Subject: A robot waiter for mid-size restaurants

Hello,

We supply equipment to family restaurants that can't find enough floor staff. We want a self-driving waiter of human shape, with a head and two arms holding one tray. Staff load it, choose a table on a touchscreen, and it drives there, speaks to the guests and comes back to charge itself. We expect to sell 100 a year.

It carries 10 kg at 0.7 m/s and works a 10-hour day on one charge. The tray needs a clear floor of at least 400 x 280 mm, between 800 and 1,050 mm above the ground, so that seated guests and standing staff can both reach it. The robot should be seen over seated guests, so between 1.35 and 1.65 m tall.

The tightest aisles are 700 mm wide, and it must turn round on a spot 1.1 m across. Floors are tile or wood with joints up to 2 mm high, without door sills, and many houses have a 5 degree ramp. It has to notice chair legs and bags on the floor. On level ground, a press on its red stop button must halt it within 0.5 m, fully loaded.

Drinks will be spilt on it, and it is wiped down every night. Two people sometimes carry it up a few steps, so keep it under 70 kg. Our technician must be able to change the battery with the robot standing on its wheels.

A sheet-metal and plastics workshop will build it. Nobody there lays up fibreglass, and we can spend 40,000 euros on tooling for the whole robot. Parts and labour should stay below 7,000 euros each.

Please tell us what you would build.

Regards,
Purchasing

---

**Standing up with a tray out front**

The awkward thing about this robot is that its payload hangs in front of it. A person-shaped body puts the tray's centre 299 mm ahead of the base centre, and 10 kg there tries to tip the robot on its nose whenever it brakes. So I begin at the floor.

The 700 mm aisle allows a round base of 560 mm with 70 mm to spare on each side. It has to turn on the spot, which means two driven wheels steered by their difference in speed. If I put them at the back, 160 mm behind centre, the tray's front corners sweep a circle of 1,330 mm, which is too much. With the axle 30 mm ahead of centre, under my estimate of the loaded centre of mass, the corners swing at 492 mm and the circle is 984 mm.

Casters carry the rest. I take 58 kg for the robot, 68 loaded, with the centre of mass about 550 mm up. The tyres carry 240 N of the 667 N. With only four casters on a 320 mm square, the front pair touches the floor 142 mm ahead of centre when trailing. The rear ones then lift at 427 N x 112 mm / 550 mm = 87 N of braking. An emergency stop gives about 90 N. A fifth caster under the tray, touching at 210 mm, raises that to 140 N. A 460 mm base would pull the casters 50 mm inwards and bring it down to about 100 N, less than the motors' rated 118 N. So the base stays at 560.

**Wheels that stay on the floor**

Seven wheels can't all touch a real floor if they are rigid, so the drive wheels are sprung. At the foot of a 5 degree ramp the axle must drop 0.0875 x 180 x 208 / 388 = 8.4 mm, and I give it 12 mm each way. Two springs of 2.8 N/mm per side, fitted 14 mm short of free length, add 78 N to the 41 N weight of wheel and carrier: about 120 N on a tyre, and about 72 N at the ramp's foot.

Each milled aluminium carrier slides on two hardened 12 mm posts. The tyre stands 52 mm outboard of them. In a plain bush 57 mm long, at a friction of 0.2, that offset would eat 2 x 0.2 x 52/57 = 36 % of the force, so I buy ball bushings. At full bump a tyre carries 187 N, which bends each post with 4.9 N m, or 31 N/mm² at its threaded foot.

Climbing at 0.3 m/s² takes 58 N for the slope, 20 N to accelerate and about 15 N of rolling drag. On a radius of 85 mm that is 4 N m a wheel. A gearmotor would do it, but it adds gear noise, a coupling and another set of bearings to assemble. A bought hub motor gives 5 N m rated and 12 peak without gears, and 0.7 m/s is only 79 rpm. Its two 6003 bearings hardly notice the load. A clamp screwed from below presses the flat on the shaft against the carrier, which takes the torque, and 12 N m bends each of its two posts with about 6 N m.

**Seeing out under the body**

A scanner in the chest would look over chair legs, and one under the rim would be kicked. I put it in a 43 mm slot between base and body, about 330 mm up. The body then has to be held up through the scanner's own window. Four steel posts do that, all behind a slot wall, and the scanner at the front still sees about 250 degrees. Two ultrasonic pairs, 116 mm up and turned 30 degrees to each side, look for bags. A third, 184 mm up and above the dock contacts, looks straight back. A foam kerb closes the gaps round the scanner and along the wall, so that a spilt drink runs off outside.

**A spine, not a shell**

The skin could carry the tray, but then it would need thick walls and accurate joints. I prefer one 40 x 40 x 2 steel column, with the shoulder beam and the plates that hold screen computer and tray welded to it. The payload bends it with 100 N x 309 mm = 31 N m. Doubling that for arms, tray and braking gives 60 N m, or 17 N/mm² at the foot. Below it come an 8 mm bridge, two laser-cut decks on turned pillars and a 6 mm chassis plate. Steel is cheap, and down there its weight helps.

Moving arms would need motors, guards and a good part of the price, and would do nothing that a tray at the right height doesn't. So the arms are fixed: bent S355 tubes, 22 x 3, inside hollow shells. Suppose the load sits 80 mm forward of the tray's centre and all of the hands' 134 N falls on one. At 312 mm from the shoulder that is 42 N m, or 56 N/mm². Two stainless brackets at the waist, 6 mm thick, hold the back of the tray. Suppose the payload is stacked in a back corner, level with their outer screws and 153 mm off the middle, and the hands take nothing. The nearer bracket, 56 mm off the middle, then sees 100 N x (153 + 56) / 112 = 187 N at 88 mm, about 165 N/mm² through a screw hole against a yield of 210. At 3 mm thick it would see four times that. The welded arms won't end at exactly the same height, so the tray lies on shims at the hands and its screws float by 3 mm there.

The tray is five flat ABS boards, cut and cemented, so it needs no mould.

**Skin for a hundred a year**

The body's front is 880 mm tall. An injection mould for it alone would swallow the tooling money, and fibreglass is ruled out. Thermoformed ABS with a wall of about 3 mm, painted, fits the volume. It asks for draft (3 degrees on the sides), rounded edges and no undercuts, so body, head and arms each split into halves. Both pieces of the base cover share a tool, and so do both halves of the head. Formed walls scatter, so printed nylon strips lap the body's seam: bonded to the front half, with the back screwed on. Printing suits the small lugs, ribs and hands too, since none of them then needs a mould.

**Power, leads and getting at things**

At an average of 48 W, ten hours takes 480 Wh. A 25.6 V, 20 Ah lithium iron phosphate pack holds 512. It sits low and to the rear, as a counterweight to the payload. One contact of the stop button opens the motor relay and the other the drivers' enable inputs, while the computers stay on. The drivers then brake through the windings.

The motor leads leave the hollow shafts with slack for the suspension. One harness climbs inside the column and ends in a 12-pole plug, so the whole trunk unplugs and lifts off.

Assembly runs upwards on a stand: casters, posts and carriers, motors, decks, scanner, bridge, trunk, body front, arms, head, tray. The battery and the covers go on last, with the robot on its wheels. For a battery change, six screws free the back of the base cover. A long key passes through holes in the middle deck to the strap's four screws, and the pack slides out backwards in its tray.

**Check against the email**

- Payload 10 kg: met by calculation, even stacked in a back corner; that corner is to be tested.
- Speed 0.7 m/s: met, with new tyres at 472 of the motor's 490 degrees a second. A motor wound for 480 would fall just short once 1.5 mm has worn off the tread. At 3 mm of wear it takes 489, and there the tyres are changed, before the slides run out of travel at the ramp's foot.
- Ten hours: missed as the battery ages. A new one gives 10.7 h at my estimate of 48 W, which is to be tested, but one that has faded to 80 % gives only 8.5 h. To last until then, the pack must hold 480 / 0.8 = 600 Wh, plus what the brakes below draw. Its bay is full already, so the middle deck must be raised to make room; how far has to be worked out once the brakes are chosen.
- Charging itself, touchscreen, speech: there are dock contacts and an infrared receiver low on the back, a 10.1 inch screen in the chest and a loudspeaker in each ear; docking is to be tested.
- Tray: met, 440 x 312 mm clear, floor at 918 mm.
- Height: met, 1,498 mm.
- Aisle and turning: met, 560 mm wide and a 984 mm circle.
- Ramp and joints: missed, since nothing holds the robot still on a ramp (see the weak spots). The torque is enough. At the ramp's foot the tyres need a friction of up to 0.4 for the slope alone, and up to 0.6 with worn tyres and the ballast below, so wet tile is to be tested, as are the 2 mm joints. Wet tile can give less than 0.6, so stronger springs must be worked out together with the ballast.
- Chair legs and bags: to be tested. Behind the slot wall the scanner is blind, so the robot turns rather than reverses, except onto its dock. There the third ultrasonic pair, in the base's back, keeps watch, and as it sees only a strip of the robot's width, the robot backs in at a crawl.
- Stop within 0.5 m: I estimate 0.3 m; to be tested.
- Spills and the nightly wipe: to be tested, the paint with the restaurants' own cleaners.
- Mass under 70 kg: I took 58 kg, but the parts as drawn add up to about 61, without the leads. That leaves under 9 kg for the ballast, the brakes and what the bigger pack adds; to be weighed with them. At 61 kg, climbing takes 4.2 N m a wheel instead of 4, still under the rated 5. At the full 70 kg it takes 4.7 while speeding up and 3.7 at a steady speed, and the motor has 12 for seconds. The model has no handholds yet; where two people can grip the steel frame on steps has to be worked out.
- Battery change on its wheels: met.
- Price and tooling: not costed. Formed shells, shared tools, fixed arms, the flat-board tray and bought hub motors serve them. Before release both must be costed against your 7,000 and 40,000 euros, including the milled, turned and printed pieces, which the workshop may have to buy in.

Weak spots: there is no holding brake, so after an emergency stop on the ramp the robot creeps down, at up to 0.45 m/s by my estimate. No stopping place may be set there. The hub motors have no room for a brake, so each carrier needs a spring-applied one that grips the wheel with over 68 N x 85 mm / 2 = 2.9 N m, enough for 80 kg with ballast and payload, and closes once the windings have slowed the robot. Where it sits and what it grips have to be worked out. A sideways push of about 46 N at the shoulder lifts a caster when it is empty, which is too little; beyond that the springs push back harder at first, but a stronger push can tip it. Ballast low in the base must raise that; how far has to be worked out and push-tested, within the 70 kg. A 7 A limit in the drivers holds normal braking to the rated torque, since the peak could lift the rear casters.

The model that follows doesn't have the brakes, the ballast, the stronger springs, the bigger pack or the handholds yet. I hold its release until it has all five.

design.py (build123d, millimetres) builds the pieces and their assembly, and ends with product, the parts list, where each made piece names the folder of its shop programs. Its other words: bodies: what moves as one, the first standing still; joins: how the copies of a body hold; joints: a tree, each at 0 in the pose drawn; stops: copies that meet at the end of a range; rolls: how it runs on the floor; springs: their two ends; cables: drawn only; order: each copy with the way it comes from, and how far; show: about six seconds of the product at work; along: threaded on before the wire is fixed; carries: the load of its use; yearly: how many are made in a year; spec: the ratings, loads, sizes and flows of such a product; drives: what moves each axis; tools: tool points with their payload. Part 1 of 4:

FILE: design.py
"""Humanoid waiter robot: two sprung hub motors, five casters, a steel frame and thermoformed shells."""

import functools
import math

from build123d import *


# ---------------------------------------------------------------- skin
WALL, BACK_WALL, BASE_WALL, ARM_WALL = 3, 3.1, 3.2, 3.4
DRAFT = 3
EDGE_R, BLEND_R = 9, 5
SHELL_GAP = 0.2  # body, head and arms have a seam between two formed halves
SHELL_BOND = 0.15
BASE_SEAM_Y, COVER_GAP = 115, 1  # the base cover parts behind its crown; its two pieces and the body's back slide off for service

BASE_R, BASE_RIM_Z, SLOT_Z, HEM_Z = 280, 56, 305, 348
BASE_OUTLINE = [(BASE_R, BASE_RIM_Z), (278, 110), (274, 160), (262, 205), (236, 246), (200, 273), (165, 286), (144, 295), (129, 312)]
SKIRT_R, HIP_R, HIP_Z = 130, 162, 660
SKIRT_OUTLINE = [(SKIRT_R, 290), (SKIRT_R, 335), (SKIRT_R, 380), (134, 460), (146, 545), (158, 612), (HIP_R, HIP_Z), (155, 714), (133, 765), (100, 801), (50, 828), (0, 835)]

WAIST_W, WAIST_Z, WAIST_FLARE = 202, 802, 34
WAIST_FRONT, WAIST_FLAT, WAIST_FACET = 122, 142, 35
WAIST_FROM_Z, WAIST_TO_Z, WAIST_TOP_W = 736, 936, 324
CHEST_W, CHEST_Z, CHEST_UNDERCUT = 344, 896, 8
CHEST_TOP_Z, CHEST_SADDLE_R = 1204, 1500
SHOULDER_EDGE_Z, SHOULDER_SLOPE = 1191, 27
SCREEN_Y, SCREEN_Z, SCREEN_TILT = -110, 1042, 7
BROW_UP, BROW_SLOPE = 106, 47  # the chest falls back above the screen
CHEST_BACK, WAIST_BACK, BACK_BROW_Z = 95 + BACK_WALL, 92, 1174
NECK_D, NECK_Z, NECK_STUB_D, NECK_STUB_H, NECK_TOP_Z, NECK_PLAY = 96, 1216, 89, 12, 1251.4, 0.4
COLLAR_CHAMFER = 2.5
BACK_HEM_Z, BACK_NECK_Z = SLOT_Z + COVER_GAP, NECK_Z - COLLAR_CHAMFER - COVER_GAP

HEAD_Z, HEAD_STUB_H = 1376, 10
HEAD_OUTLINE = [(34, -131), (46, -123), (62, -111), (78, -99), (99, -84), (115, -67), (131, -37), (136, 2), (131, 39), (113, 72), (80, 100), (41, 117), (0, 122)]
EAR_BOSS_D, EAR_BOSS_X, EAR_STUB_D, EAR_STUB_X, EAR_CHAMFER = 89, 138, 78, 146, 3
VISOR_TOP, VISOR_CORNER, VISOR_CHIN = (0, -26), (103, -20), (0, -100)
VISOR_CHEEK, VISOR_JAW, VISOR_JAW_R, VISOR_CORNER_R = (93, -57), (64, -93), 40, 12
VISOR_T, VISOR_INSET, VISOR_BACK, VISOR_FROM_Z, VISOR_TO_Z = 2.2, WALL + 0.2, -48, -105, -14
EYE_X, EYE_Z, EYE_D = 42, -64, 12

ARM_X, ARM_Y, ARM_Z, ARM_TOE_IN = 211, -25, 1115, 3
ELBOW_D, ELBOW_DROP, ELBOW_R, FOREARM_RISE = 70, 204, 48, 6
ARM_OUTLINE = [(ELBOW_D / 2, -ELBOW_DROP), (33, -155), (30.5, -110), (29, -72), (31, -48), (35.5, -26), (38, -2), (35, 24), (27, 44), (15, 58), (0, 63)]
FOREARM_L, WRIST_D = 215, 46

# ---------------------------------------------------------------- fasteners and fits
PITCH = {3: 0.5, 4: 0.7, 5: 0.8, 6: 1.0, 8: 1.25}
CLEAR = {3: 3.4, 4: 4.5, 5: 5.5, 6: 6.6, 8: 9}
KEY_AF = {3: 2.5, 4: 3, 5: 4, 6: 5, 8: 6}
CAP_HEAD = {3: 5.5, 4: 7, 5: 8.5, 6: 10, 8: 13}
BUTTON_HEAD = {3: 5.7, 4: 7.6, 5: 9.5, 6: 10.5}
SINK_D = {3: 6.8, 5: 11.3}
INSERT_L = {3: 4, 4: 6, 5: 8}
LEAD_IN, EDGE_BREAK, BOND = 0.5, 0.3, 0.1
PRESS, RUBBER_PRESS = 0.04, 0.6
GROMMET_WALL, GROMMET_LIP = 0.8, 1
BUSHING_D, BUSHING_WALL, BUSHING_HEAD, BUSHING_L = 22, 2.25, 1.5, 9

# ---------------------------------------------------------------- chassis
CHASSIS_R, CHASSIS_W, CHASSIS_T, CHASSIS_Z = 265, 500, 6, 70
CHASSIS_TOP = CHASSIS_Z + CHASSIS_T
WHEEL_WELL, HUB_WELL, LEAD_WELL, WELL_R = (165, 184), (117, 68), (92, 40), 4  # from x, length
CORNER_CASTER, NOSE_CASTER_Y = 160, -228  # as far out as they can swivel inside the rim: four on a square, and one under the loaded tray
CASTER_PLATE, CASTER_HOLES, CASTER_T = (64, 52), (24, 18), 2.5
CASTER_D, CASTER_W, CASTER_TRAIL, CASTER_RACE_D, CASTER_RACE_H, CASTER_AXLE_D = 50, 20, 18, 40, 8, 8
PILLARS, PILLAR_AF, PILLAR_L, STUD_L, STUD_RELIEF, STUD_ROOT_D, PILLAR_THREAD = (88, 85), 17, 102, 16, 2, 6.2, 16
MIDDLE_R, MIDDLE_W, MIDDLE_T, MIDDLE_FRONT, KEY_WAY_D = 215, 336, 5, -121, 12
MIDDLE_Z = CHASSIS_TOP + PILLAR_L
MIDDLE_TOP = MIDDLE_Z + MIDDLE_T
SIDE_WAY, FRONT_WAY, TRUNK_WAY = (68, -14), (22, -105), (0, 28)
DECK_R, DECK_W, DECK_T = 136, 200, 6
DECK_Z = MIDDLE_TOP + PILLAR_L
DECK_TOP = DECK_Z + DECK_T

# ---------------------------------------------------------------- hub motor and suspension
WHEEL_X, TYRE_D, TYRE_W, TYRE_EDGE = 200, 170, 50, 10
AXLE_Y, AXLE_Z = -30, TYRE_D / 2  # the axle lies near the loaded centre of mass
BEARING_BORE, BEARING_D, BEARING_W, BEARING_RACE_D = 17, 35, 10, 23  # 6003-2RS C3
JOURNAL_D, BEARING_SEAT_D = BEARING_BORE - 0.01, BEARING_D - 0.02  # g6 and N7: only the turning rings are tight
OUTER_BEARING_Z, INNER_BEARING_Z, BEARING_SHOULDER_D, END_PLAY = 20, -32, 29, 0.2
DRUM_D, DRUM_BORE, DRUM_STEP_D, HUB_D, HUB_END, HUB_WALL = 140, 124, 116, 48, 35, 3
COVER_T, COVER_SPIGOT, COVER_PCD, COVER_SCREWS, COVER_THREAD = 4, 3, 132, 6, 10
ENCODER_BORE, ENCODER_D, ENCODER_T = 42, 60, 2.5
MAGNETS, MAGNET_W, MAGNET_T, BACK_IRON_T, RING_FROM, RING_TO = 30, 10.5, 3, 3, -10, 14
SLOTS, STATOR_D, STACK_FROM, STACK_TO, TOOTH_W, SHOE_T, SHOE_W = 27, 110.8, -8, 12, 4.5, 3, 10.5
YOKE_D, STATOR_WINDOW_D, STATOR_WINDOW_R, COIL_OVERHANG = 72, 13, 22, 5
SENSOR_Z, SENSOR_BORE, SENSOR_D = -18, 31, 96
SEAT_D, COLLAR_D, COLLAR_T, STUB_D, STUB_FROM, STUB_TO, STUB_FLAT = 21, 27, 3, 16, -37, -80, 7
SHAFT_BORE, SHAFT_BORE_TO, LEAD_SLOT, LEAD_SLOT_Z = 9, -11, (10, 7), -16.5
KEY_W, KEY_L, KEY_DEPTH, KEY_Z = 6, 16, 3.5, 2  # DIN 6885 A
POST_X, POST_Y, POST_D, POST_L, POST_THREAD, POST_SEAT, POST_SEAT_D = 148, 60, 12, 97, 16, 2, 12.1
POST_TOP = CHASSIS_TOP - POST_SEAT + POST_L
TRAVEL = 12  # each way; the foot and the crest of a 5 degree ramp take 8.5
BUFFER_D, BUFFER_T = 16, 4
BUSH_D, BUSH_L, BUSH_FLANGE, BUSH_FLANGE_T, BUSH_HOLE, BUSH_SINK, BUSH_PLAY = 21, 57, (27, 42), 6, 16, (7.5, 4.1), 0.03  # LMH12LUU
BUSH_Z = CHASSIS_TOP + BUFFER_T + TRAVEL
CARRIER_L, CARRIER_W, CARRIER_H, CARRIER_R, CARRIER_SLOT, BUSH_THREAD = 168, 40, 31, 6, 4, 12
CARRIER_X, CARRIER_Z = WHEEL_X + STUB_FROM - CARRIER_W / 2, AXLE_Z + STUB_FLAT - CARRIER_SLOT
CARRIER_STEP = BUSH_Z + BUSH_FLANGE_T - CARRIER_Z
CLAMP_L, CLAMP_H, CLAMP_R, CLAMP_GAP, CLAMP_HOLES, CLAMP_THREAD, STUB_SLOT = 54, 17, 4, 2, (10, 18), 14, 16.1
SPRING_Z = CARRIER_Z + CARRIER_H
SPRING_D, SPRING_WIRE, SPRING_COILS, SPRING_FREE = 28, 2.5, 8.5, 66  # 2.8 N/mm; a tyre presses with 120 N, and with 72 N at a ramp's foot
SPRING_L = POST_TOP - SPRING_Z
CAP_D, CAP_T, CAP_SLEEVE_D, CAP_BORE = 30, 3, 22, 12.2
CAP_SLEEVE_L = POST_TOP - BUSH_Z - BUSH_L - TRAVEL - BUFFER_T

# ---------------------------------------------------------------- electrics in the base
SHEET_T = 2
BATTERY, BATTERY_Y, BATTERY_PLAY, BATTERY_PLUGS = (150, 190, 92), 100, 0.5, (40, 55)
BATTERY_Z = CHASSIS_TOP + SHEET_T
BATTERY_END = BATTERY[1] / 2 + BATTERY_PLAY + 1.5 * SHEET_T
BATTERY_LIP, STRAP_Y, STRAP_W, STRAP_SPAN, STRAP_HOLES, PAD_T, PAD_SQUEEZED = 20, 140, 60, 202, (91, 18), 5, 3.4
RAIL_Y, RAIL_L, RAIL_W, RAIL_H, RAIL_BACK, RAIL_T, RAIL_HOLE = -160, 208, 35, 7.5, 27, 1, 96  # EN 60715 TS35
RAIL_UNIT_L, RAIL_SHOULDER, RAIL_TERMINAL = 80, 45, 32
FUSE, BREAKER, LOGIC_FUSE, BLOCK, RELAY, PRECHARGE_FUSE = (-58, 18, 62), (-39, 18, 68), (-20, 18, 62), (10, 40, 45), (48, 34, 62), (75, 18, 62)  # x, width, height
CONVERTER, CONVERTER_Y, CONVERTER_HOLE = (74, 74, 32), -58, 44
DRIVER, DRIVER_X, DRIVER_HOLES, DRIVER_PLUG = (68, 100, 34), 134, (24, 55), 8
NAVIGATOR, NAVIGATOR_Y, NAVIGATOR_HOLES, NAVIGATOR_PLUGS, NAVIGATOR_PLUG_Y = (126, 100, 38), 128, (69, 30), (-45, -18, 18, 45), -38
ROUTER, ROUTER_Y, ROUTER_HOLE, ROUTER_PLUGS = (90, 56, 24), 36, 51, (-25, 0, 25)
EAR_T = 2
BOARD, BOARD_Y, BOARD_HOLES, BOARD_T, BOARD_LIFT = (100, 80), -45, (45, 35), 1.6, 8
BOARD_PLUGS = {"supply": (-34, -31), "power button": (-22, -31), "converter": (-10, -31), "relay": (22, -31), "left sonar": (43, -17), "right sonar": (-43, -17),
               "left driver": (43, 7), "right driver": (-43, 7), "navigator": (27, 32), "stop button": (-9, 32), "charge board": (-27, 32)}
CHARGE_BOARD, CHARGE_BOARD_AT, CHARGE_BOARD_HOLES = (80, 56), (150, 146), (35, 23)
CHARGE_PLUGS = {"socket": (16, 19), "contacts": (-20, 19), "battery": (-12, -20), "dock receiver": (32, 6), "main board": (32, -9), "back sonar": (-32, 0)}
TRUNK_D, TRUNK_L, TRUNK_FLANGE_T, TRUNK_NOSE, TRUNK_PLUG_D, TRUNK_PLUG_H, TRUNK_RING = 20, 12, 2, 12, 24, 36, (4, 14)  # GX20
TRUNK_WAY_D, TRUNK_GROMMET_L = 40, 7.5  # the plug passes the bridge with the grommet in place

# ---------------------------------------------------------------- base cover and scanner slot
TRIM_H, TRIM_W, TRIM_INSET, TRIM_LIP = 14, 12, 1.5, 10
LUG_R, LUG_W, LUG_H, LUG_JAW, LUG_JAW_BACK, LUG_TOE, LUG_ANGLES = 253, 30, 10, 3.5, 3, (7, 1.5), (32, 90, 148, 212, 270, 328)
LUG_PLAY, LUG_TAPER = 1.5, 2  # the thickest plate, coated, leaves 0.8 at the jaws' root
ANCHOR_R, ANCHOR_W, ANCHOR_H, ANCHOR_HOLES, ANCHOR_ANGLES = 238, 36, 20, (12, 11), (58, 122)
TAB_W, TAB_H, TAB_Z, LOW_TAB_Z, TAB_SCREW, TAB_BOSS_D = 50, 36, 235, 140, 14, 13
FILLER_L, FILLER_LAP, FILLER_TIP_X = 40, (10, 25), 46
SEAL_W, SEAL_T, SEAL_PRESS = 6, 3, 0.6
SONAR_ANGLE, SONAR_Z, SONAR_PITCH, SONAR_D, SONAR_L, SONAR_R = 30, 116, 26, 16, 12, 265
SONAR_BOARD, SONAR_HOLE = (60, 24), 25.5
BACK_SONAR_Z, BACK_SONAR_R = 184, 255  # looks back over the dock contacts
SCANNER_Y, SCANNER_W, SCANNER_CORNER, SCANNER_BASE_H, SCANNER_HEAD_D, SCANNER_H = -94, 56, 9, 28, 48, 51
SCANNER_HOLES, SCANNER_WAY_D, REAR_WAY_R, REAR_WAY_W, REAR_WAY_Y = 21, 14, 122, DECK_W + 6, 3
DOCK, DOCK_Z, DOCK_FACE, DOCK_SCREW, DOCK_WAY_D, DOCK_WAY_X, DOCK_HOLE_D = (110, 62), 130, 290, 23, 7, 5, 32
CONTACT, CONTACT_T, CONTACT_Z, CONTACT_HOLE = (84, 14), 3, 11, 34
SOCKET_ANGLE, SOCKET_D, RECEIVER_D = 19, 16, 12  # GX16 socket, M12 receiver
BRIDGE_R, BRIDGE_T, BRIDGE_Z = 126, 8, 350
BRIDGE_TOP = BRIDGE_Z + BRIDGE_T
BRIDGE_POSTS = [(82, 22), (-82, 22), (55, 95), (-55, 95)]
SLOT_WALL_W, SLOT_WALL_H = 250, BRIDGE_Z - BACK_HEM_Z
SLOT_LID_L, SLOT_LID_DROP = -SCANNER_Y - SCANNER_W / 2 - COVER_GAP, 4
TENON_X, TENON_W, TENON_H, TENON_HOLE_D = 96, 7.5, 6, 8
HEM_LUG_R, HEM_LUG_H, HEM_LUG_ARC, HEM_SCREW_R, HEM_SCREW_ANGLE, SEAM_SCREW_ANGLE = 108, 16, (-16, 28), 117, -8, 22

# ---------------------------------------------------------------- lap strips in the body's seam
STRIP_LAP, STRIP_T, STRIP_INSET, STRIP_LEAD_IN, STRIP_NECK_X = 22, 3, BACK_WALL + BOND, 1.5, 58
STRIP_JOINT_Z, STRIP_GAP = 786, 4  # the gaps take up the scatter of the shells' height
SKIRT_STRIP, CHEST_STRIP = (BRIDGE_TOP + HEM_LUG_H + STRIP_GAP, STRIP_JOINT_Z), (STRIP_JOINT_Z + STRIP_GAP, NECK_Z)  # from z, to z
STRIP_SCREW_Y, STRIP_BOSS_D, STRIP_BOSS_H, SKIRT_SCREW_Z, CHEST_SCREW_Z = 14, 11, 8, (500, 630, 760), 1000

# ---------------------------------------------------------------- trunk frame
TUBE_WALL = 2
COLUMN_W, COLUMN_Y, COLUMN_TOP, COLUMN_WAY_Z = 40, 10, 1160, 1040
FOOT_W, FOOT_T, FOOT_HOLES, FOOT_WAY_D, FOOT_WAY_Y = 100, 8, 40, 28, 14
COLUMN_Z = BRIDGE_TOP + FOOT_T
PLATE_T = 3
RIB_R, RIB_W, RIB_RIM, RIB_SPOKE, RIB_HUB_R, RIB_PLAY = HIP_R - WALL - 1, 306, 22, 24, 52, 1  # box tube is up to 0.5 over size
BEAM_W, BEAM_L, BEAM_SCREWS = 30, 324, (122, 148)
WAIST_BRACKET_H, WAIST_BRACKET_Z, WAIST_BRACKET_X, WAIST_BRACKET_Y = 80, 848, 67, 22
CHEST_PLATE, CHEST_PLATE_T, CHEST_PLATE_Z, CHEST_PLATE_WAY = (200, 226), 5, 1049, (56, 41)
CHEST_PLATE_Y = COLUMN_Y + COLUMN_W / 2
POST_SCREWS, POST_HOLE_D = (1092, 1122), 6.6  # the head's height is set in these holes
RIVET_NUT_D, RIVET_NUT_L = 7, 11
COMPUTER, COMPUTER_Z, COMPUTER_HOLES = (126, 100, 30), 1005, (69, 30)
SPACERS, SPACER_L, SPACER_AF = (88, 99), CHEST_BACK - BACK_WALL - CHEST_PLATE_Y - CHEST_PLATE_T, 8
HATCH, HATCH_WINDOW, HATCH_R = (206, 226), (156, 172), 10
VENTS, VENT, VENT_PITCH, VENT_FROM = 7, (110, 4), 10, -76
STOP_AT, STOP_D, POWER_AT, POWER_D = (0, 56), 22, (-52, 56), 19  # IEC 60947-5-1 holes

# ---------------------------------------------------------------- screen and sensor bar
BEZEL, BEZEL_T, BEZEL_R, BEZEL_WINDOW, BEZEL_EDGE = (286, 208), 8, 3, (221, 138), 1
DISPLAY, DISPLAY_T, DISPLAY_R, DISPLAY_GLASS, VESA = (245, 165), 22, 4, 2, 75
REBATE, BEZEL_HOLES, GASKET_T, GASKET_SQUEEZED, GASKET_W = 5, (135, 50), 3, 2, 9
DISPLAY_FRONT = REBATE - GASKET_SQUEEZED
SCREEN_WINDOW, HOLDER_H, HOLDER_SPAN, HOLDER_INSIDE = (249, 169), 130, 292, 249
BAR_W, BAR_H, BAR_WALL, BAR_SLOT, CAMERA_PLAY = 80, 30, 1.5, (76, 27.5, 5), 0.5
BAR_EYE_Y, BAR_LAMPS, BAR_LAMP_D, BAR_LENSES = 18, [(x, y) for x in (-26, 13) for y in (4.5, -4.5)], 3, [(-6.5, 5), (32, 9)]
BAR_RING_D, BAR_RING_H = 13, 1
BAR_SCREWS, BAR_WAY, BAR_WAY_D, CAMERA_SOCKET, CAMERA_SOCKET_Y = (28, 24), 12, 12, (9, 6, 4), 15

# ---------------------------------------------------------------- arms and tray
ARM_TUBE_D, ARM_TUBE_WALL, ARM_TUBE_TOP, ARM_TUBE_END, ARM_TUBE_SEAT = 22, 3, 18, 27, 22.3
ARM_RIB_T, SHOULDER_RIB_Z, ELBOW_RIB_Z = 12, -34, -186
SHOULDER_D, SHOULDER_END, SHOULDER_SHANK, SHOULDER_HOLE, ARM_HOLE = 30, 18, 50, 33, 35
SHOULDER_PLAY = 2  # room for the box tube's tolerance and for its seam, which lies to the front
SHOULDER_STEP, SHOULDER_AF, SHOULDER_BORE = ARM_X - BEAM_L / 2, BEAM_W - 2 * TUBE_WALL - SHOULDER_PLAY, 22.1
PIN_D, PIN_L = 5, 36
HAND_W, HAND_H, HAND_L, HAND_HEEL, HAND_R, HAND_UNDER_R, HAND_SPIGOT = 38, 42, 62, 22, 5, 12, 12
HAND_SCREW, HAND_FLOAT, HAND_ROOF, WASHER_D, WASHER_T, SHIM_T, SHIMS = 45, 3, 8, 20, 3, 1, 2
TRAY, TRAY_Z, TRAY_BACK, TRAY_H, TRAY_RIM, TRAY_T = (460, 332), 910, -133, 47, 10, 8
TRAY_Y = TRAY_BACK - TRAY[1] / 2
BRACKET_X, BRACKET_W, BRACKET_T, BRACKET_L, BRACKET_HOLES = 56, 22, 6, 101, (822, 874)
BRACKET_SCREW_Y = (-154, -210)

# ---------------------------------------------------------------- inside the head
HEAD_POST_W, HEAD_POST_Z = 30, 1078
HEAD_POST_Y = COLUMN_Y + COLUMN_W / 2 - TUBE_WALL - HEAD_POST_W / 2
YOKE_Z, YOKE_X, YOKE_W, YOKE_TOP, YOKE_R, TONGUE_W, TONGUE_Y, TONGUE_Z = -33, 119, 66, 38, 12, 70, -68, -74
ARCH_W, ARCH_T, ARCH_Z, ARCH_FOOT_T, ARCH_FOOT_Z, ARCH_HOLES, ARCH_BOSS_D, ARCH_SCREW_Z = 36, 5, 52, 6, 9, (11, 16), 9, (80, 110)
EYE_BOARD, EYE_BOARD_HOLE, EYE_PLUGS = (104, 24), 27, {"left speaker": (15, 0), "computer": (0, 0), "right speaker": (-15, 0)}
EYE_FLANGE_D, EYE_FLANGE_T, SPEAKER_WAY_D = 15, 1.5, 10
EAR_D, EAR_H, EAR_EDGE, EAR_PLAY = 86, 12, 6, 0.5
EAR_PCD, EAR_LEG_D, SPEAKER_D, SPEAKER_H, SOUND_D = 58, 8, 40, 18, 35
GRILLE_D, GRILLE_T, GRILLE_HOLE_D, GRILLE_RINGS = 68, 1, 3, [(0, 1), (5.5, 6), (11, 12), (16.5, 18)]


# ---------------------------------------------------------------- helpers
UP, DOWN = (Align.CENTER, Align.CENTER, Align.MIN), (Align.CENTER, Align.CENTER, Align.MAX)


def sin(degrees):
    return math.sin(math.radians(degrees))


def cos(degrees):
    return math.cos(math.radians(degrees))


def tan(degrees):
    return math.tan(math.radians(degrees))


def polar(radius, degrees):
    return radius * cos(degrees), radius * sin(degrees)


def corners(x, y):
    return [(x, y), (-x, y), (-x, -y), (x, -y)]


def frame(origin, z_dir, x_dir=None):
    return Plane(origin, x_dir=x_dir, z_dir=z_dir).location


def over(points, z=0.0, flip=False):
    return [Location((x, y, z), (180 * flip, 0, 0)) for x, y in points]


def blind(d, depth):
    Cylinder(d / 2, depth, align=DOWN, mode=Mode.SUBTRACT)


def tapped(size, depth):
    """A blind thread with its core hole three pitches deeper."""
    blind(size, depth)
    blind(round(size - PITCH[size] + 0.01, 1), depth + 3 * PITCH[size])


def insert_hole(size):
    blind(size + 1, INSERT_L[size] + 0.5)


def rounded(length, width, radius):
    with BuildSketch() as outline:
        RectangleRounded(length, width, radius)
    return outline.sketch


def plate(outline, thickness, holes):
    """A flat plate on z = 0; holes lists a diameter with its places."""
    with BuildPart() as part:
        with BuildSketch():
            add(outline)
            for d, places in holes:
                with Locations(*places):
                    Circle(d / 2, mode=Mode.SUBTRACT)
        extrude(amount=thickness)
    return part.part


def lathe(profile):
    """A turned piece from the corners (diameter, z) of its half section."""
    with BuildPart() as part:
        with BuildSketch(Plane.XZ):
            with BuildLine():
                Polyline(*[(d / 2, z) for d, z in profile], close=True)
            make_face()
        revolve(axis=Axis.Z)
    return part.part


def folded(middle, thickness):
    """The section of a strip with square bends, from the corners of its middle line; inside radius one thickness."""
    with BuildSketch() as section:
        for k, (a, b) in enumerate(zip(middle, middle[1:])):
            way = (Vector(b) - Vector(a)).normalized() * (thickness / 2)
            a, b = Vector(a) - way * (k > 0), Vector(b) + way * (k < len(middle) - 2)
            with Locations((a + b) / 2):
                Rectangle(abs(b.X - a.X) or thickness, abs(b.Y - a.Y) or thickness)
        for before, corner, after in zip(middle, middle[1:], middle[2:]):
            inward = ((Vector(before) - Vector(corner)).normalized() + (Vector(after) - Vector(corner)).normalized()) * (thickness / 2)
            fillet(section.vertices().sort_by_distance(Vector(corner) + inward)[0], thickness)
            fillet(section.vertices().sort_by_distance(Vector(corner) - inward)[0], 2 * thickness)
    return section.sketch


def square_tube(width, length):
    with BuildPart() as tube:
        with BuildSketch():
            RectangleRounded(width, width, 2 * TUBE_WALL)
            RectangleRounded(width - 2 * TUBE_WALL, width - 2 * TUBE_WALL, TUBE_WALL, mode=Mode.SUBTRACT)
        extrude(amount=length)
    return tube.part


# ---------------------------------------------------------------- skin
def smooth(outline, inset=0.0, steps=32):
    """Points (r, z) on the smooth curve through an outline, run on a step below it, and moved inward by inset."""
    (r0, z0), (r1, z1) = outline[:2]
    outline = [(2 * r0 - r1, 2 * z0 - z1), *outline]
    ways = [Vector(*outline[1]) - Vector(*outline[0]), Vector(-1, 0)] if outline[-1][0] == 0 else None
    curve = Edge.make_spline([Vector(*p) for p in outline], tangents=ways and [w.normalized() for w in ways])
    points = [curve @ (k / steps) + (curve % (k / steps)).rotate(Axis.Z, 90) * inset for k in range(steps + 1)]
    return [(round(p.X, 6), p.Y) for p in points]


def radius_at(outline, z, inset=0.0):
    points = smooth(outline, inset, 200)
    (r0, z0), (r1, z1) = next((a, b) for a, b in zip(points, points[1:]) if a[1] <= z <= b[1])
    return r0 + (r1 - r0) * (z - z0) / (z1 - z0)


def turned(outline, inset, low, high=None, arc=180):
    """The body of revolution of an outline from height low up; the half toward -y unless arc is 360."""
    points = smooth(outline, inset)
    with BuildPart() as body:
        with BuildSketch(Plane.XZ):
            with BuildLine():
                Spline(*points)
                Polyline(*dict.fromkeys([points[-1], (0, points[-1][1]), (0, points[0][1]), points[0]]))
            make_face()
            split(bisect_by=Plane((0, low, 0), z_dir=(0, 1, 0)))
            if high is not None:
                split(bisect_by=Plane((0, high, 0), z_dir=(0, -1, 0)))
        revolve(axis=-Axis.Z, revolution_arc=arc)
    return body.part


def stub(d, start, step, stub_d, end, inset):
    """Half a round boss along z that narrows at 45 degrees to a thinner stub, from step up to end."""
    r, stub_r, step = d / 2 - inset, stub_d / 2 - inset, step - inset * tan(22.5)
    with BuildPart() as boss:
        with BuildSketch(Plane.XZ):
            Polygon(*dict.fromkeys([(0, start), (r, start), (r, step - r + stub_r), (stub_r, step), (stub_r, end), (0, end)]), align=None)
        revolve(axis=-Axis.Z, revolution_arc=180)
    return boss.part


def faceted(faces, inset, saddle=False):
    """A block toward -y, bounded by faces (a point, the outward normal) and their mirror images, with rounded edges."""
    with BuildPart() as block:
        with Locations((0, 20, WAIST_Z)):
            Box(2 * CHEST_W, 2 * WAIST_FRONT, 3 * CHEST_W, align=(Align.CENTER, Align.MAX, Align.CENTER))
        for point, normal in faces:
            for side in (1, -1) if normal[0] else (1,):
                plane = Plane((side * point[0], *point[1:]), z_dir=(side * normal[0], *normal[1:]))
                split(bisect_by=plane.offset(-inset), keep=Keep.BOTTOM)
        if saddle:
            with Locations(Location((0, 0, CHEST_TOP_Z), (DRAFT, 0, 0)) * Location((0, 0, CHEST_SADDLE_R), (90, 0, 0))):
                Cylinder(CHEST_SADDLE_R + inset, CHEST_W, mode=Mode.SUBTRACT)
        fillet([e for e in block.edges() if e.center().Y < 19], EDGE_R - inset)
        split(bisect_by=Plane.XZ)
    return block.part


def blended(half, inset):
    """Rounds the creases where the forms of a half shell run into each other."""
    body, normals = half.solid(), {}
    for face in body.faces():
        for edge in face.edges():
            normals.setdefault(edge, []).append(face.normal_at(edge @ 0.5))
    creases = [edge for edge, (a, *_, b) in normals.items()
               if edge.geom_type != GeomType.CIRCLE and a.get_angle(b) > 5 and body.is_inside(edge @ 0.5 + (a - b).normalized() * 0.3) and abs((edge @ 0.5).Y) > 0.01]
    return body.fillet(BLEND_R + inset, creases)


SCREEN = Plane((0, SCREEN_Y, SCREEN_Z), x_dir=(1, 0, 0), z_dir=(0, -cos(SCREEN_TILT), sin(SCREEN_TILT)))
BROW = Plane(SCREEN.from_local_coords((0, BROW_UP, 0)), x_dir=(1, 0, 0), z_dir=(0, -sin(BROW_SLOPE), cos(BROW_SLOPE)))


@functools.cache
def torso_forms(front, inset, past=0):
    """One half of skirt, waist, chest and neck as a solid toward -y; past runs it on beyond hem and neck."""
    lean = -tan(DRAFT)
    depth = WAIST_FRONT if front else WAIST_BACK
    waist = [((0, -depth, 0), (0, -1, 0)),
             ((WAIST_FLAT / 2, -depth, 0), (sin(WAIST_FACET), -cos(WAIST_FACET), 0)),
             ((WAIST_W / 2, 0, WAIST_Z), (cos(WAIST_FLARE), lean, -sin(WAIST_FLARE))),
             ((WAIST_TOP_W / 2, 0, 0), (1, lean, 0)),
             ((0, 0, WAIST_FROM_Z), (0, 0, -1)),
             ((0, 0, WAIST_TO_Z), (0, 0, 1))]
    chest = [((CHEST_W / 2, 0, 0), (1, lean, 0)),
             ((0, 0, CHEST_Z), (0, -sin(CHEST_UNDERCUT), -cos(CHEST_UNDERCUT))),
             ((CHEST_W / 2, 0, SHOULDER_EDGE_Z), (sin(SHOULDER_SLOPE), lean, cos(SHOULDER_SLOPE)))]
    if front:
        chest += [(tuple(SCREEN.origin), tuple(SCREEN.z_dir)), (tuple(BROW.origin), tuple(BROW.z_dir))]
    else:
        chest += [((0, -CHEST_BACK, 0), (0, -1, 0)), ((0, -CHEST_BACK, BACK_BROW_Z), tuple(BROW.z_dir))]
    parts = [turned(SKIRT_OUTLINE, inset, (HEM_Z if front else BACK_HEM_Z) - past),
             faceted(waist, inset),
             faceted(chest, inset, saddle=True),
             stub(NECK_D, ARM_Z, NECK_Z + NECK_PLAY, NECK_STUB_D, NECK_Z + NECK_STUB_H + past, inset) if front else
             stub(NECK_D, ARM_Z, BACK_BROW_Z, NECK_D, BACK_NECK_Z + past, inset)]
    with BuildPart() as half:
        for part in parts:
            add(part)
    return half.part


@functools.cache
def torso(front, inset, past=0):
    return blended(torso_forms(front, inset, past), inset)


@functools.cache
def skull(inset, past=0):
    """The half of the head toward -y about its centre, with the stubs for the ears and the neck."""
    chin = NECK_TOP_Z - HEAD_Z
    ball = turned(HEAD_OUTLINE, inset, chin - WALL)
    ear = stub(EAR_BOSS_D, 0, EAR_BOSS_X + EAR_CHAMFER, EAR_STUB_D, EAR_STUB_X + past, inset)
    neck = stub(NECK_STUB_D, 0, -chin, NECK_STUB_D, HEAD_STUB_H - chin + past, inset)
    with BuildPart() as half:
        add(ball)
        add(ear, rotation=(0, 90, 0))
        add(ear, rotation=(0, -90, 0))
        add(neck, rotation=(0, 180, 0))
    return blended(half.part, inset)


ELBOW = Axis((0, -ELBOW_R, -ELBOW_DROP), (-1, 0, 0))
FOREARM = Plane((0, -ELBOW_R - ELBOW_R * sin(FOREARM_RISE), -ELBOW_DROP - ELBOW_R * cos(FOREARM_RISE)), x_dir=(1, 0, 0), z_dir=(0, -cos(FOREARM_RISE), sin(FOREARM_RISE)))
WRIST = FOREARM.offset(FOREARM_L).origin


@functools.cache
def limb(inset, past=0):
    """The half of an arm toward +x about the shoulder: upper arm, elbow and forearm up to the wrist."""
    with BuildPart() as half:
        add(turned(ARM_OUTLINE, inset, -ELBOW_DROP), rotation=(0, 0, 90))
        section = half.faces().sort_by(Axis.Z)[0]
        elbow_r = max(v.Y for v in section.vertices())
        revolve(section, ELBOW, 90 + FOREARM_RISE)
        length = FOREARM_L + 30
        with BuildSketch(Plane(FOREARM.origin, x_dir=FOREARM.y_dir, z_dir=(-1, 0, 0))):
            Polygon((0, 0), (elbow_r, 0), (elbow_r - (ELBOW_D - WRIST_D) / 2 * length / FOREARM_L, -length), (0, -length), align=None)
        revolve(axis=Axis(FOREARM.origin, -FOREARM.z_dir), revolution_arc=180)
        split(bisect_by=Plane((0, WRIST.Y - past, 0), z_dir=(0, 1, 0)))
    return half.part


@functools.cache
def dome(inset, past=0):
    """The base cover as a solid."""
    body = turned(BASE_OUTLINE, inset, BASE_RIM_Z - past, SLOT_Z - inset, 360)
    with BuildPart() as cover:
        add(body)
        fillet(cover.edges().sort_by(Axis.Z)[-1], BASE_WALL + 1 - inset)
    return cover.part


# ---------------------------------------------------------------- places
SIDES = [Rot(0, 0, 0), Rot(0, 0, 180)]  # left (+x), right
AXLES = [Pos(0, AXLE_Y) * side for side in SIDES]
WHEELS = [axle * frame((WHEEL_X, 0, AXLE_Z), (1, 0, 0), (0, 1, 0)) for axle in AXLES]
POSTS = [(side * POST_X, AXLE_Y + side * y) for side in (1, -1) for y in (POST_Y, -POST_Y)]
COVER_HOLES = [polar(COVER_PCD / 2, k * 360 / COVER_SCREWS) for k in range(COVER_SCREWS)]
CASTERS = [*[(side * CORNER_CASTER, end * CORNER_CASTER) for end in (1, -1) for side in (1, -1)], (0, NOSE_CASTER_Y)]
CASTER_SCREWS = [(x + u, y + v) for x, y in CASTERS for u, v in corners(*CASTER_HOLES)]
ANCHORS = [Rot(0, 0, angle) * Pos(ANCHOR_R, 0, CHASSIS_TOP) for angle in ANCHOR_ANGLES]
ANCHOR_SCREWS = [tuple((anchor * Pos(ANCHOR_HOLES[0], side * ANCHOR_HOLES[1])).position)[:2] for anchor in ANCHORS for side in (1, -1)]
CHARGE_BOARD_SCREWS = [(CHARGE_BOARD_AT[0] + x, CHARGE_BOARD_AT[1] + y) for x, y in corners(*CHARGE_BOARD_HOLES)]
STRAP_SCREWS = [(x, STRAP_Y + y) for x, y in corners(*STRAP_HOLES)]
CHASSIS_UNIT_SCREWS = [(RAIL_HOLE, RAIL_Y), (-RAIL_HOLE, RAIL_Y), (CONVERTER_HOLE, CONVERTER_Y), (-CONVERTER_HOLE, CONVERTER_Y)]
DECK_UNIT_SCREWS = [*[(side * DRIVER_X + x, y) for side in (1, -1) for x, y in corners(*DRIVER_HOLES)],
                    *[(x, NAVIGATOR_Y + y) for x, y in corners(*NAVIGATOR_HOLES)], (ROUTER_HOLE, ROUTER_Y), (-ROUTER_HOLE, ROUTER_Y)]
BOARD_SCREWS = [(x, BOARD_Y + y) for x, y in corners(*BOARD_HOLES)]
DECK_WAYS = [(side * x, y) for x, y in (SIDE_WAY, FRONT_WAY) for side in (1, -1)]
SCANNER_SCREWS = [(x, SCANNER_Y + y) for x, y in corners(SCANNER_HOLES, SCANNER_HOLES)]
FOOT_SCREWS = [(x, COLUMN_Y + y) for x, y in corners(FOOT_HOLES, FOOT_HOLES)]
TENONS = [(side * TENON_X, SHEET_T / 2) for side in (1, -1)]
HEM_SCREWS = [polar(HEM_SCREW_R, HEM_SCREW_ANGLE), polar(HEM_SCREW_R, 180 - HEM_SCREW_ANGLE)]
SEAM_Z = BRIDGE_TOP + HEM_LUG_H / 2
SEAM_R = radius_at(SKIRT_OUTLINE, SEAM_Z)


def radial(radius, angle, z):
    """A place on an upright round wall, its z axis outward and its y axis up."""
    return frame((*polar(radius, angle), z), (*polar(1, angle), 0), (*polar(1, angle + 90), 0))


def on_wall(outline, angle, z):
    """A place on the outside of a turned shell, square to its wall."""
    lean = math.degrees(math.atan2(radius_at(outline, z - 5) - radius_at(outline, z + 5), 10))
    return radial(radius_at(outline, z), angle, z) * Rot(-lean, 0, 0)


def on_base(angle, z):
    return on_wall(BASE_OUTLINE, angle, z)


def behind_head_seam(side, z):
    angle = math.degrees(math.asin(ARCH_HOLES[0] / radius_at(HEAD_OUTLINE, z)))
    return on_wall(HEAD_OUTLINE, 90 - side * (90 - angle), z)


def beside_body_seam(side, y):
    """The places of the screws along one seam of the body, on its outside: three on the skirt, one on the chest."""
    turn = lambda angle: 90 - side * (90 - angle)
    return [*[on_wall(SKIRT_OUTLINE, turn(math.degrees(math.asin(y / radius_at(SKIRT_OUTLINE, z)))), z) for z in SKIRT_SCREW_Z],
            Pos(side * (CHEST_W / 2 - abs(y) * tan(DRAFT)), y) * radial(0, turn(math.copysign(DRAFT, y)), CHEST_SCREW_Z)]


def tab_places(z):
    """A seam tab is built at the back and turned to either seam."""
    angle = math.degrees(math.acos(BASE_SEAM_Y / radius_at(BASE_OUTLINE, z, BASE_WALL)))
    return [Rot(0, 0, side * angle) for side in (-1, 1)]


def tab_holes(z):
    return [on_base(90 + side * math.degrees(TAB_SCREW / radius_at(BASE_OUTLINE, z)), z) for side in (1, -1)]


def on_visor(x, z):
    """A place on the outside of the visor, square to it."""
    r, below, above = (radius_at(HEAD_OUTLINE, z + step, VISOR_INSET) for step in (0, -2, 2))
    return radial(r, math.degrees(math.asin(x / r)) - 90, z) * Rot(math.degrees(math.atan2(above - below, 4)), 0, 0)


SONARS = [radial(SONAR_R, side * SONAR_ANGLE - 90, SONAR_Z) for side in (1, -1)]
BACK_SONAR = radial(BACK_SONAR_R, 90, BACK_SONAR_Z)
SONAR_SCREWS = [sonar * Pos(side * SONAR_HOLE, 0) * Rot(180, 0, 0) for sonar in [*SONARS, BACK_SONAR] for side in (1, -1)]
COVER_SCREWS_AT = [*[on_base(angle, CHASSIS_TOP + ANCHOR_H / 2) for angle in ANCHOR_ANGLES], *[tab * hole for z in (TAB_Z, LOW_TAB_Z) for tab, hole in zip(tab_places(z), tab_holes(z))]]
DOCK_AT = radial(DOCK_FACE, 90, DOCK_Z)
DOCK_SCREWS = [on_base(90, DOCK_Z + side * DOCK_SCREW) for side in (1, -1)]
DOCK_WAYS = [(DOCK_WAY_X, CONTACT_Z), (-DOCK_WAY_X, -CONTACT_Z)]
SOCKET_AT, RECEIVER_AT = on_base(90 - SOCKET_ANGLE, DOCK_Z), on_base(90 + SOCKET_ANGLE, DOCK_Z)
SEAM_SCREWS = [radial(SEAM_R, angle, SEAM_Z) for angle in (SEAM_SCREW_ANGLE, 180 - SEAM_SCREW_ANGLE)]
STRIP_SCREWS = [place for side in (1, -1) for place in beside_body_seam(side, STRIP_SCREW_Y)]
BRACKET_SCREWS = [frame((side * BRACKET_X, -WAIST_FRONT, z), (0, -1, 0)) for side in (1, -1) for z in BRACKET_HOLES]
BAR_SCREWS_AT = [BROW.location * Pos(side * BAR_SCREWS[0], BAR_SCREWS[1]) for side in (1, -1)]
CHEST_PLATE_AT = radial(CHEST_PLATE_Y, 90, CHEST_PLATE_Z)
HATCH_AT = radial(CHEST_BACK, 90, CHEST_PLATE_Z)
COMPUTER_SCREWS = [(x, COMPUTER_Z - CHEST_PLATE_Z + y) for x, y in corners(*COMPUTER_HOLES)]
CHEST_POST_HOLES = [(0, z - CHEST_PLATE_Z) for z in POST_SCREWS]
CHEST_WAYS = [(side * CHEST_PLATE_WAY[0], CHEST_PLATE_WAY[1]) for side in (1, -1)]
ARMS = [Location((side * ARM_X, ARM_Y, ARM_Z), (0, 0, -side * ARM_TOE_IN)) for side in (1, -1)]
SHOULDERS = [frame((side * ARM_X, ARM_Y, ARM_Z), (side, 0, 0), (0, 1, 0)) for side in (1, -1)]
SHOULDER_PIN = Rot(0, -ARM_TOE_IN, 0)
HAND_TOP = TRAY_Z - SHIMS * SHIM_T - ARM_Z - WRIST.Z
HAND_SEAT_Z = TRAY_Z - SHIMS * SHIM_T - HAND_ROOF
TRAY_SCREWS = [*[tuple((arm * Pos(0, WRIST.Y - HAND_SCREW)).position)[:2] for arm in ARMS], *[(side * BRACKET_X, y) for side in (1, -1) for y in BRACKET_SCREW_Y]]
HEAD = Pos(0, 0, HEAD_Z)
EARS = [HEAD * radial(EAR_BOSS_X, angle, 0) for angle in (0, 180)]
EAR_HOLES = [polar(EAR_PCD / 2, 90 + 120 * k) for k in range(3)]
EAR_DEPTH = EAR_STUB_X - EAR_BOSS_X + EAR_PLAY
ARCH_SCREWS = [radial(YOKE_X, angle, ARCH_HOLES[1]) * Pos(side * ARCH_HOLES[0], 0) for angle in (0, 180) for side in (1, -1)]
HEAD_SCREWS = [behind_head_seam(side, z) for z in ARCH_SCREW_Z for side in (1, -1)]
EYES = [on_visor(side * EYE_X, EYE_Z) for side in (1, -1)]
TONGUE_AT = HEAD * radial(-TONGUE_Y, -90, EYE_Z)


# ---------------------------------------------------------------- chassis
def make_chassis_plate():
    """Its square corners behind the wheel wells back up the base cover at its seam; the guide posts stand in shallow seats.
    The lower edge, which fingers meet under the cover and in the wells, is broken all round by EDGE_BREAK."""
    with BuildSketch() as outline:
        Circle(CHASSIS_R)
        Rectangle(CHASSIS_W, 2 * (BASE_SEAM_Y - COVER_GAP))
        Rectangle(CHASSIS_W, 3 * CHASSIS_R, mode=Mode.INTERSECT)
        for start, length in (WHEEL_WELL, HUB_WELL, LEAD_WELL):
            with Locations((0, AXLE_Y)), PolarLocations(start, 2):
                Rectangle(CHASSIS_R, length, align=(Align.MIN, Align.CENTER), mode=Mode.SUBTRACT)
        fillet([v for v in outline.vertices() if abs(v.Y) > 1], WELL_R)
    with BuildPart() as chassis:
        add(plate(outline.sketch, CHASSIS_T, [(CLEAR[6], POSTS), (CLEAR[8], corners(*PILLARS)), (6, CASTER_SCREWS), (5, STRAP_SCREWS + ANCHOR_SCREWS),
                                              (4, CHASSIS_UNIT_SCREWS), (3, CHARGE_BOARD_SCREWS)]))
        with Locations(*over(POSTS, CHASSIS_T)):
            blind(POST_SEAT_D, POST_SEAT)
    return chassis.part


def make_middle_deck():
    """Ends short of the fuse rail, and lets a key through to the battery strap's screws."""
    with BuildSketch() as outline:
        Circle(MIDDLE_R)
        Rectangle(MIDDLE_W, 3 * MIDDLE_R, mode=Mode.INTERSECT)
        split(bisect_by=Plane((0, MIDDLE_FRONT, 0), z_dir=(0, 1, 0)))
        fillet([v for v in outline.vertices() if abs(v.Y) > 1], 20)
    return plate(outline.sketch, MIDDLE_T, [(CLEAR[8], corners(*PILLARS)), (BUSHING_D, DECK_WAYS), (KEY_WAY_D, STRAP_SCREWS), (4, DECK_UNIT_SCREWS), (3, BOARD_SCREWS)])


def make_top_deck():
    with BuildSketch() as outline:
        Circle(DECK_R)
        Rectangle(DECK_W, 3 * DECK_R, mode=Mode.INTERSECT)
        fillet([v for v in outline.vertices() if abs(v.Y) > 1], 10)
    return plate(outline.sketch, DECK_T, [(CLEAR[8], corners(*PILLARS) + BRIDGE_POSTS), (TRUNK_D + 0.5, [TRUNK_WAY]), (SCANNER_WAY_D, [(0, SCANNER_Y)]), (CLEAR[3], SCANNER_SCREWS)])


def make_bridge_plate():
    return plate(Circle(BRIDGE_R), BRIDGE_T, [(CLEAR[8], BRIDGE_POSTS), (TRUNK_WAY_D, [TRUNK_WAY]), (TENON_HOLE_D, TENONS), (8, FOOT_SCREWS), (5, HEM_SCREWS)])


def make_pillar(length=PILLAR_L):
    """A hexagon pillar with an M8 stud below and an M8 thread above."""
    with BuildPart() as pillar:
        with BuildSketch():
            RegularPolygon(PILLAR_AF / 2, 6, major_radius=False)
        extrude(amount=length)
        add(lathe([(0, 0), (STUD_ROOT_D, 0), (STUD_ROOT_D, -STUD_RELIEF), (8, -STUD_RELIEF), (8, 1 - STUD_L), (6, -STUD_L), (0, -STUD_L)]))
        with Locations((0, 0, length)):
            tapped(8, PILLAR_THREAD)
    return pillar.part


def make_bridge_post():
    return make_pillar(BRIDGE_Z - DECK_TOP)


def make_slot_wall():
    """Hangs from the bridge, where two tenons place it for welding, and closes the back of the scanner slot; its lid fills the cover's notch behind the scanner."""
    half = SHEET_T / 2
    with BuildPart() as wall:
        with Locations((0, half)):
            Box(SLOT_WALL_W, SHEET_T, SLOT_WALL_H, align=UP)
        with Locations(*over(TENONS, SLOT_WALL_H)):
            Box(TENON_W, SHEET_T, TENON_H, align=UP)
        extrude(Plane.YZ * folded([(half, SLOT_WALL_H), (half, -SLOT_LID_DROP), (-SLOT_LID_L, -SLOT_LID_DROP)], SHEET_T), amount=SCANNER_W / 2, both=True)
    return wall.part


def make_battery_tray():
    half, end = SHEET_T / 2, BATTERY_END
    section = folded([(-end, BATTERY_LIP), (-end, half), (end, half), (end, BATTERY_LIP)], SHEET_T)
    with BuildPart() as tray:
        extrude(Plane.YZ * section, amount=BATTERY[0] / 2, both=True)
        with BuildSketch():
            with Locations((0, STRAP_Y - BATTERY_Y)):
                RectangleRounded(STRAP_SPAN, STRAP_W, 4)
        extrude(amount=SHEET_T)
        with Locations(*[(x, y - BATTERY_Y, SHEET_T) for x, y in STRAP_SCREWS]):
            blind(CLEAR[5], SHEET_T)
    return tray.part


def hat(span, inside, height, thickness):
    """The section of a top hat that stands on y = 0, with height under its crown."""
    half, leg = thickness / 2, inside / 2 + thickness / 2
    return folded([(-span / 2, half), (-leg, half), (-leg, height + half), (leg, height + half), (leg, half), (span / 2, half)], thickness)


STRAP_HAT = (STRAP_SPAN, BATTERY[0] + 2 * BATTERY_PLAY, BATTERY[2] + PAD_SQUEEZED, SHEET_T)


def make_battery_strap():
    with BuildPart() as strap:
        extrude(Plane.XZ * hat(*STRAP_HAT), amount=STRAP_W / 2, both=True)
        with Locations(*over(corners(*STRAP_HOLES), SHEET_T)):
            blind(CLEAR[5], SHEET_T)
    return strap.part


def make_battery_pad():
    return plate(rounded(BATTERY[0] - 20, STRAP_W - 6, 4), PAD_T, [])

# ---------------------------------------------------------------- hub motor, bought complete; z points outward from the middle of the tyre
def make_motor_shaft():
    end, shoulder = OUTER_BEARING_Z + BEARING_W, INNER_BEARING_Z + BEARING_W
    with BuildPart() as shaft:
        add(lathe([(0, end), (BEARING_BORE - 2 * LEAD_IN, end), (JOURNAL_D, end - LEAD_IN), (JOURNAL_D, OUTER_BEARING_Z),
                   (SEAT_D - 2 * LEAD_IN, OUTER_BEARING_Z), (SEAT_D, OUTER_BEARING_Z - LEAD_IN), (SEAT_D, STACK_FROM), (COLLAR_D, STACK_FROM),
                   (COLLAR_D, STACK_FROM - COLLAR_T), (SEAT_D, STACK_FROM - COLLAR_T), (SEAT_D, shoulder), (JOURNAL_D, shoulder),
                   (JOURNAL_D, STUB_FROM + LEAD_IN), (STUB_D, STUB_FROM), (STUB_D, STUB_TO + LEAD_IN), (STUB_D - 2 * LEAD_IN, STUB_TO),
                   (SHAFT_BORE, STUB_TO), (SHAFT_BORE, SHAFT_BORE_TO), (0, SHAFT_BORE_TO)]))
        with Locations((0, STUB_FLAT, STUB_FROM)):
            Box(STUB_D, STUB_D, STUB_FROM - STUB_TO, align=(Align.CENTER, Align.MIN, Align.MAX), mode=Mode.SUBTRACT)
        for floor, z, size in ((SEAT_D / 2 - KEY_DEPTH, KEY_Z, (KEY_L, KEY_W)), (0, LEAD_SLOT_Z, LEAD_SLOT)):
            with BuildSketch(Plane((0, floor, z), x_dir=(0, 0, 1), z_dir=(0, 1, 0))):
                SlotOverall(*size)
            extrude(amount=COLLAR_D, mode=Mode.SUBTRACT)
    return shaft.part


def make_key():
    with BuildPart() as key:
        with BuildSketch(Plane((0, SEAT_D / 2 - KEY_DEPTH, KEY_Z), x_dir=(0, 0, 1), z_dir=(0, 1, 0))):
            SlotOverall(KEY_L, KEY_W)
        extrude(amount=KEY_W)
    return key.part


DRUM_BORE_PROFILE = [(DRUM_BORE + 2 * LEAD_IN, -TYRE_W / 2), (DRUM_BORE, LEAD_IN - TYRE_W / 2), (DRUM_BORE, RING_TO), (DRUM_STEP_D, RING_TO),
                     (DRUM_STEP_D, OUTER_BEARING_Z), (BEARING_D + 2 * LEAD_IN, OUTER_BEARING_Z), (BEARING_SEAT_D, OUTER_BEARING_Z + LEAD_IN),
                     (BEARING_SEAT_D, OUTER_BEARING_Z + BEARING_W), (BEARING_SHOULDER_D, OUTER_BEARING_Z + BEARING_W), (BEARING_SHOULDER_D, HUB_END - HUB_WALL)]
DRUM_FACE_PROFILE = [(HUB_D - 4, HUB_END), (HUB_D, HUB_END - 2), (HUB_D, TYRE_W / 2), (DRUM_D - 2 * LEAD_IN, TYRE_W / 2), (DRUM_D, TYRE_W / 2 - LEAD_IN)]


def make_wheel_drum():
    with BuildPart() as drum:
        add(lathe([*DRUM_BORE_PROFILE, (0, HUB_END - HUB_WALL), (0, HUB_END), *DRUM_FACE_PROFILE, (DRUM_D, LEAD_IN - TYRE_W / 2), (DRUM_D - 2 * LEAD_IN, -TYRE_W / 2)]))
        with Locations(*over(COVER_HOLES, -TYRE_W / 2, flip=True)):
            tapped(4, COVER_THREAD)
    return drum.part


COVER_FACE, COVER_BACK = COVER_SPIGOT - TYRE_W / 2, -COVER_T - TYRE_W / 2
SPIGOT_D = DRUM_BORE - 0.04
COVER_INNER_PROFILE = [(ENCODER_BORE - 2 * LEAD_IN, COVER_FACE + ENCODER_T), (ENCODER_BORE, COVER_FACE + ENCODER_T - LEAD_IN), (ENCODER_BORE, COVER_FACE),
                       (SPIGOT_D - 2 * LEAD_IN, COVER_FACE), (SPIGOT_D, COVER_FACE - LEAD_IN), (SPIGOT_D, -TYRE_W / 2), (DRUM_D, -TYRE_W / 2)]
COVER_OUTER_PROFILE = [(HUB_D - 2, -HUB_END), (HUB_D, 1 - HUB_END), (HUB_D, COVER_BACK), (DRUM_D - 2 * LEAD_IN, COVER_BACK), (DRUM_D, COVER_BACK + LEAD_IN)]
COVER_BORE_PROFILE = [(BEARING_D + 2 * LEAD_IN, COVER_FACE + ENCODER_T), (BEARING_SEAT_D, COVER_FACE + ENCODER_T - LEAD_IN), (BEARING_SEAT_D, INNER_BEARING_Z - END_PLAY),
                      (BEARING_SHOULDER_D, INNER_BEARING_Z - END_PLAY), (BEARING_SHOULDER_D, -HUB_END)]


def make_motor_cover():
    with BuildPart() as cover:
        add(lathe([*COVER_INNER_PROFILE, *COVER_OUTER_PROFILE[::-1], *COVER_BORE_PROFILE[::-1]]))
        with Locations(*over(COVER_HOLES, -TYRE_W / 2)):
            blind(CLEAR[4], COVER_T)
    return cover.part


def stator_teeth():
    with BuildSketch() as teeth:
        with PolarLocations(STATOR_D / 2, SLOTS):
            Rectangle((STATOR_D - YOKE_D) / 2 + 1, TOOTH_W, align=(Align.MAX, Align.CENTER))
            Rectangle(SHOE_T, SHOE_W, align=(Align.MAX, Align.CENTER))
        Circle(STATOR_D / 2 - 0.01, mode=Mode.INTERSECT)
    return teeth.sketch


def make_stator():
    with BuildPart() as stator:
        with BuildSketch(Plane.XY.offset(STACK_FROM)):
            Circle(YOKE_D / 2)
            add(stator_teeth())
            Circle((SEAT_D - PRESS) / 2, mode=Mode.SUBTRACT)
            Rectangle(KEY_W, SEAT_D / 2 - KEY_DEPTH + KEY_W + 0.3, align=(Align.CENTER, Align.MIN), mode=Mode.SUBTRACT)
            with PolarLocations(STATOR_WINDOW_R, 6):
                Circle(STATOR_WINDOW_D / 2, mode=Mode.SUBTRACT)
        extrude(amount=STACK_TO - STACK_FROM)
    return stator.part


def make_winding():
    """One coil on each tooth, joined by the phase ring."""
    inner, outer, spread = YOKE_D / 2 + 0.5, STATOR_D / 2 - SHOE_T - 0.5, tan(170 / SLOTS)
    with BuildPart() as coil:
        with BuildSketch(Plane.XY.offset(STACK_FROM - COIL_OVERHANG)):
            Polygon((inner, -inner * spread), (outer, -outer * spread), (outer, outer * spread), (inner, inner * spread), align=None)
        extrude(amount=STACK_TO - STACK_FROM + 2 * COIL_OVERHANG)
        chamfer([e for e in coil.edges() if abs((e % 0).X) > 0.9], 2.5)
        with Locations((0, 0, STACK_FROM)):
            Box(2 * STATOR_D, TOOTH_W, STACK_TO - STACK_FROM, align=UP, mode=Mode.SUBTRACT)
    with BuildPart() as winding:
        with PolarLocations(0, SLOTS):
            add(coil.part)
        add(lathe([(2 * inner - 3, STACK_FROM - 1), (2 * inner + 3, STACK_FROM - 1), (2 * inner + 3, STACK_FROM - 2), (2 * inner - 3, STACK_FROM - 2)]))
    return winding.part


def make_sensor_board():
    """Three Hall sensors, the encoder's read head and the terminals of the motor lead."""
    with BuildPart() as board:
        add(lathe([(SENSOR_BORE, SENSOR_Z), (SENSOR_D, SENSOR_Z), (SENSOR_D, SENSOR_Z + BOARD_T), (SENSOR_BORE, SENSOR_Z + BOARD_T)]))
        with Locations((0, 0, SENSOR_Z)):
            with PolarLocations(YOKE_D / 2 - 5, 3, 30):
                Cylinder(2.5, STACK_FROM - SENSOR_Z, align=UP)
            with PolarLocations(SENSOR_D / 2 + 2, 3, 250, 60):
                Box(8, 4, 3, align=UP)
            with Locations((0, SENSOR_BORE / 2 + 5)):
                Box(16, 9, 8, align=UP)
            with Locations((0, -(ENCODER_BORE + ENCODER_D) / 4)):
                Box(6, 5, 1, align=DOWN)
    return board.part


def make_magnet_ring():
    inside = DRUM_BORE / 2 - BACK_IRON_T
    with BuildPart() as ring:
        with BuildSketch(Plane.XY.offset(RING_FROM)):
            Circle(DRUM_BORE / 2 - 0.03)
            Circle(inside, mode=Mode.SUBTRACT)
            with PolarLocations(inside - MAGNET_T, MAGNETS):
                Rectangle(MAGNET_T + 1, MAGNET_W, align=(Align.MIN, Align.CENTER))
        extrude(amount=RING_TO - RING_FROM)
    return ring.part


def make_ring(bore, d, height):
    return lathe([(bore, 0), (d, 0), (d, height), (bore, height)])


def make_tyre():
    with BuildPart() as tyre:
        with BuildSketch(Plane.XZ) as section:
            with Locations((DRUM_D / 2 + 0.03, 0)):
                Rectangle((TYRE_D - DRUM_D) / 2 - 0.03, TYRE_W, align=(Align.MIN, Align.CENTER))
            fillet(section.vertices().group_by(Axis.X)[-1], TYRE_EDGE)
        revolve(axis=Axis.Z)
    return tyre.part
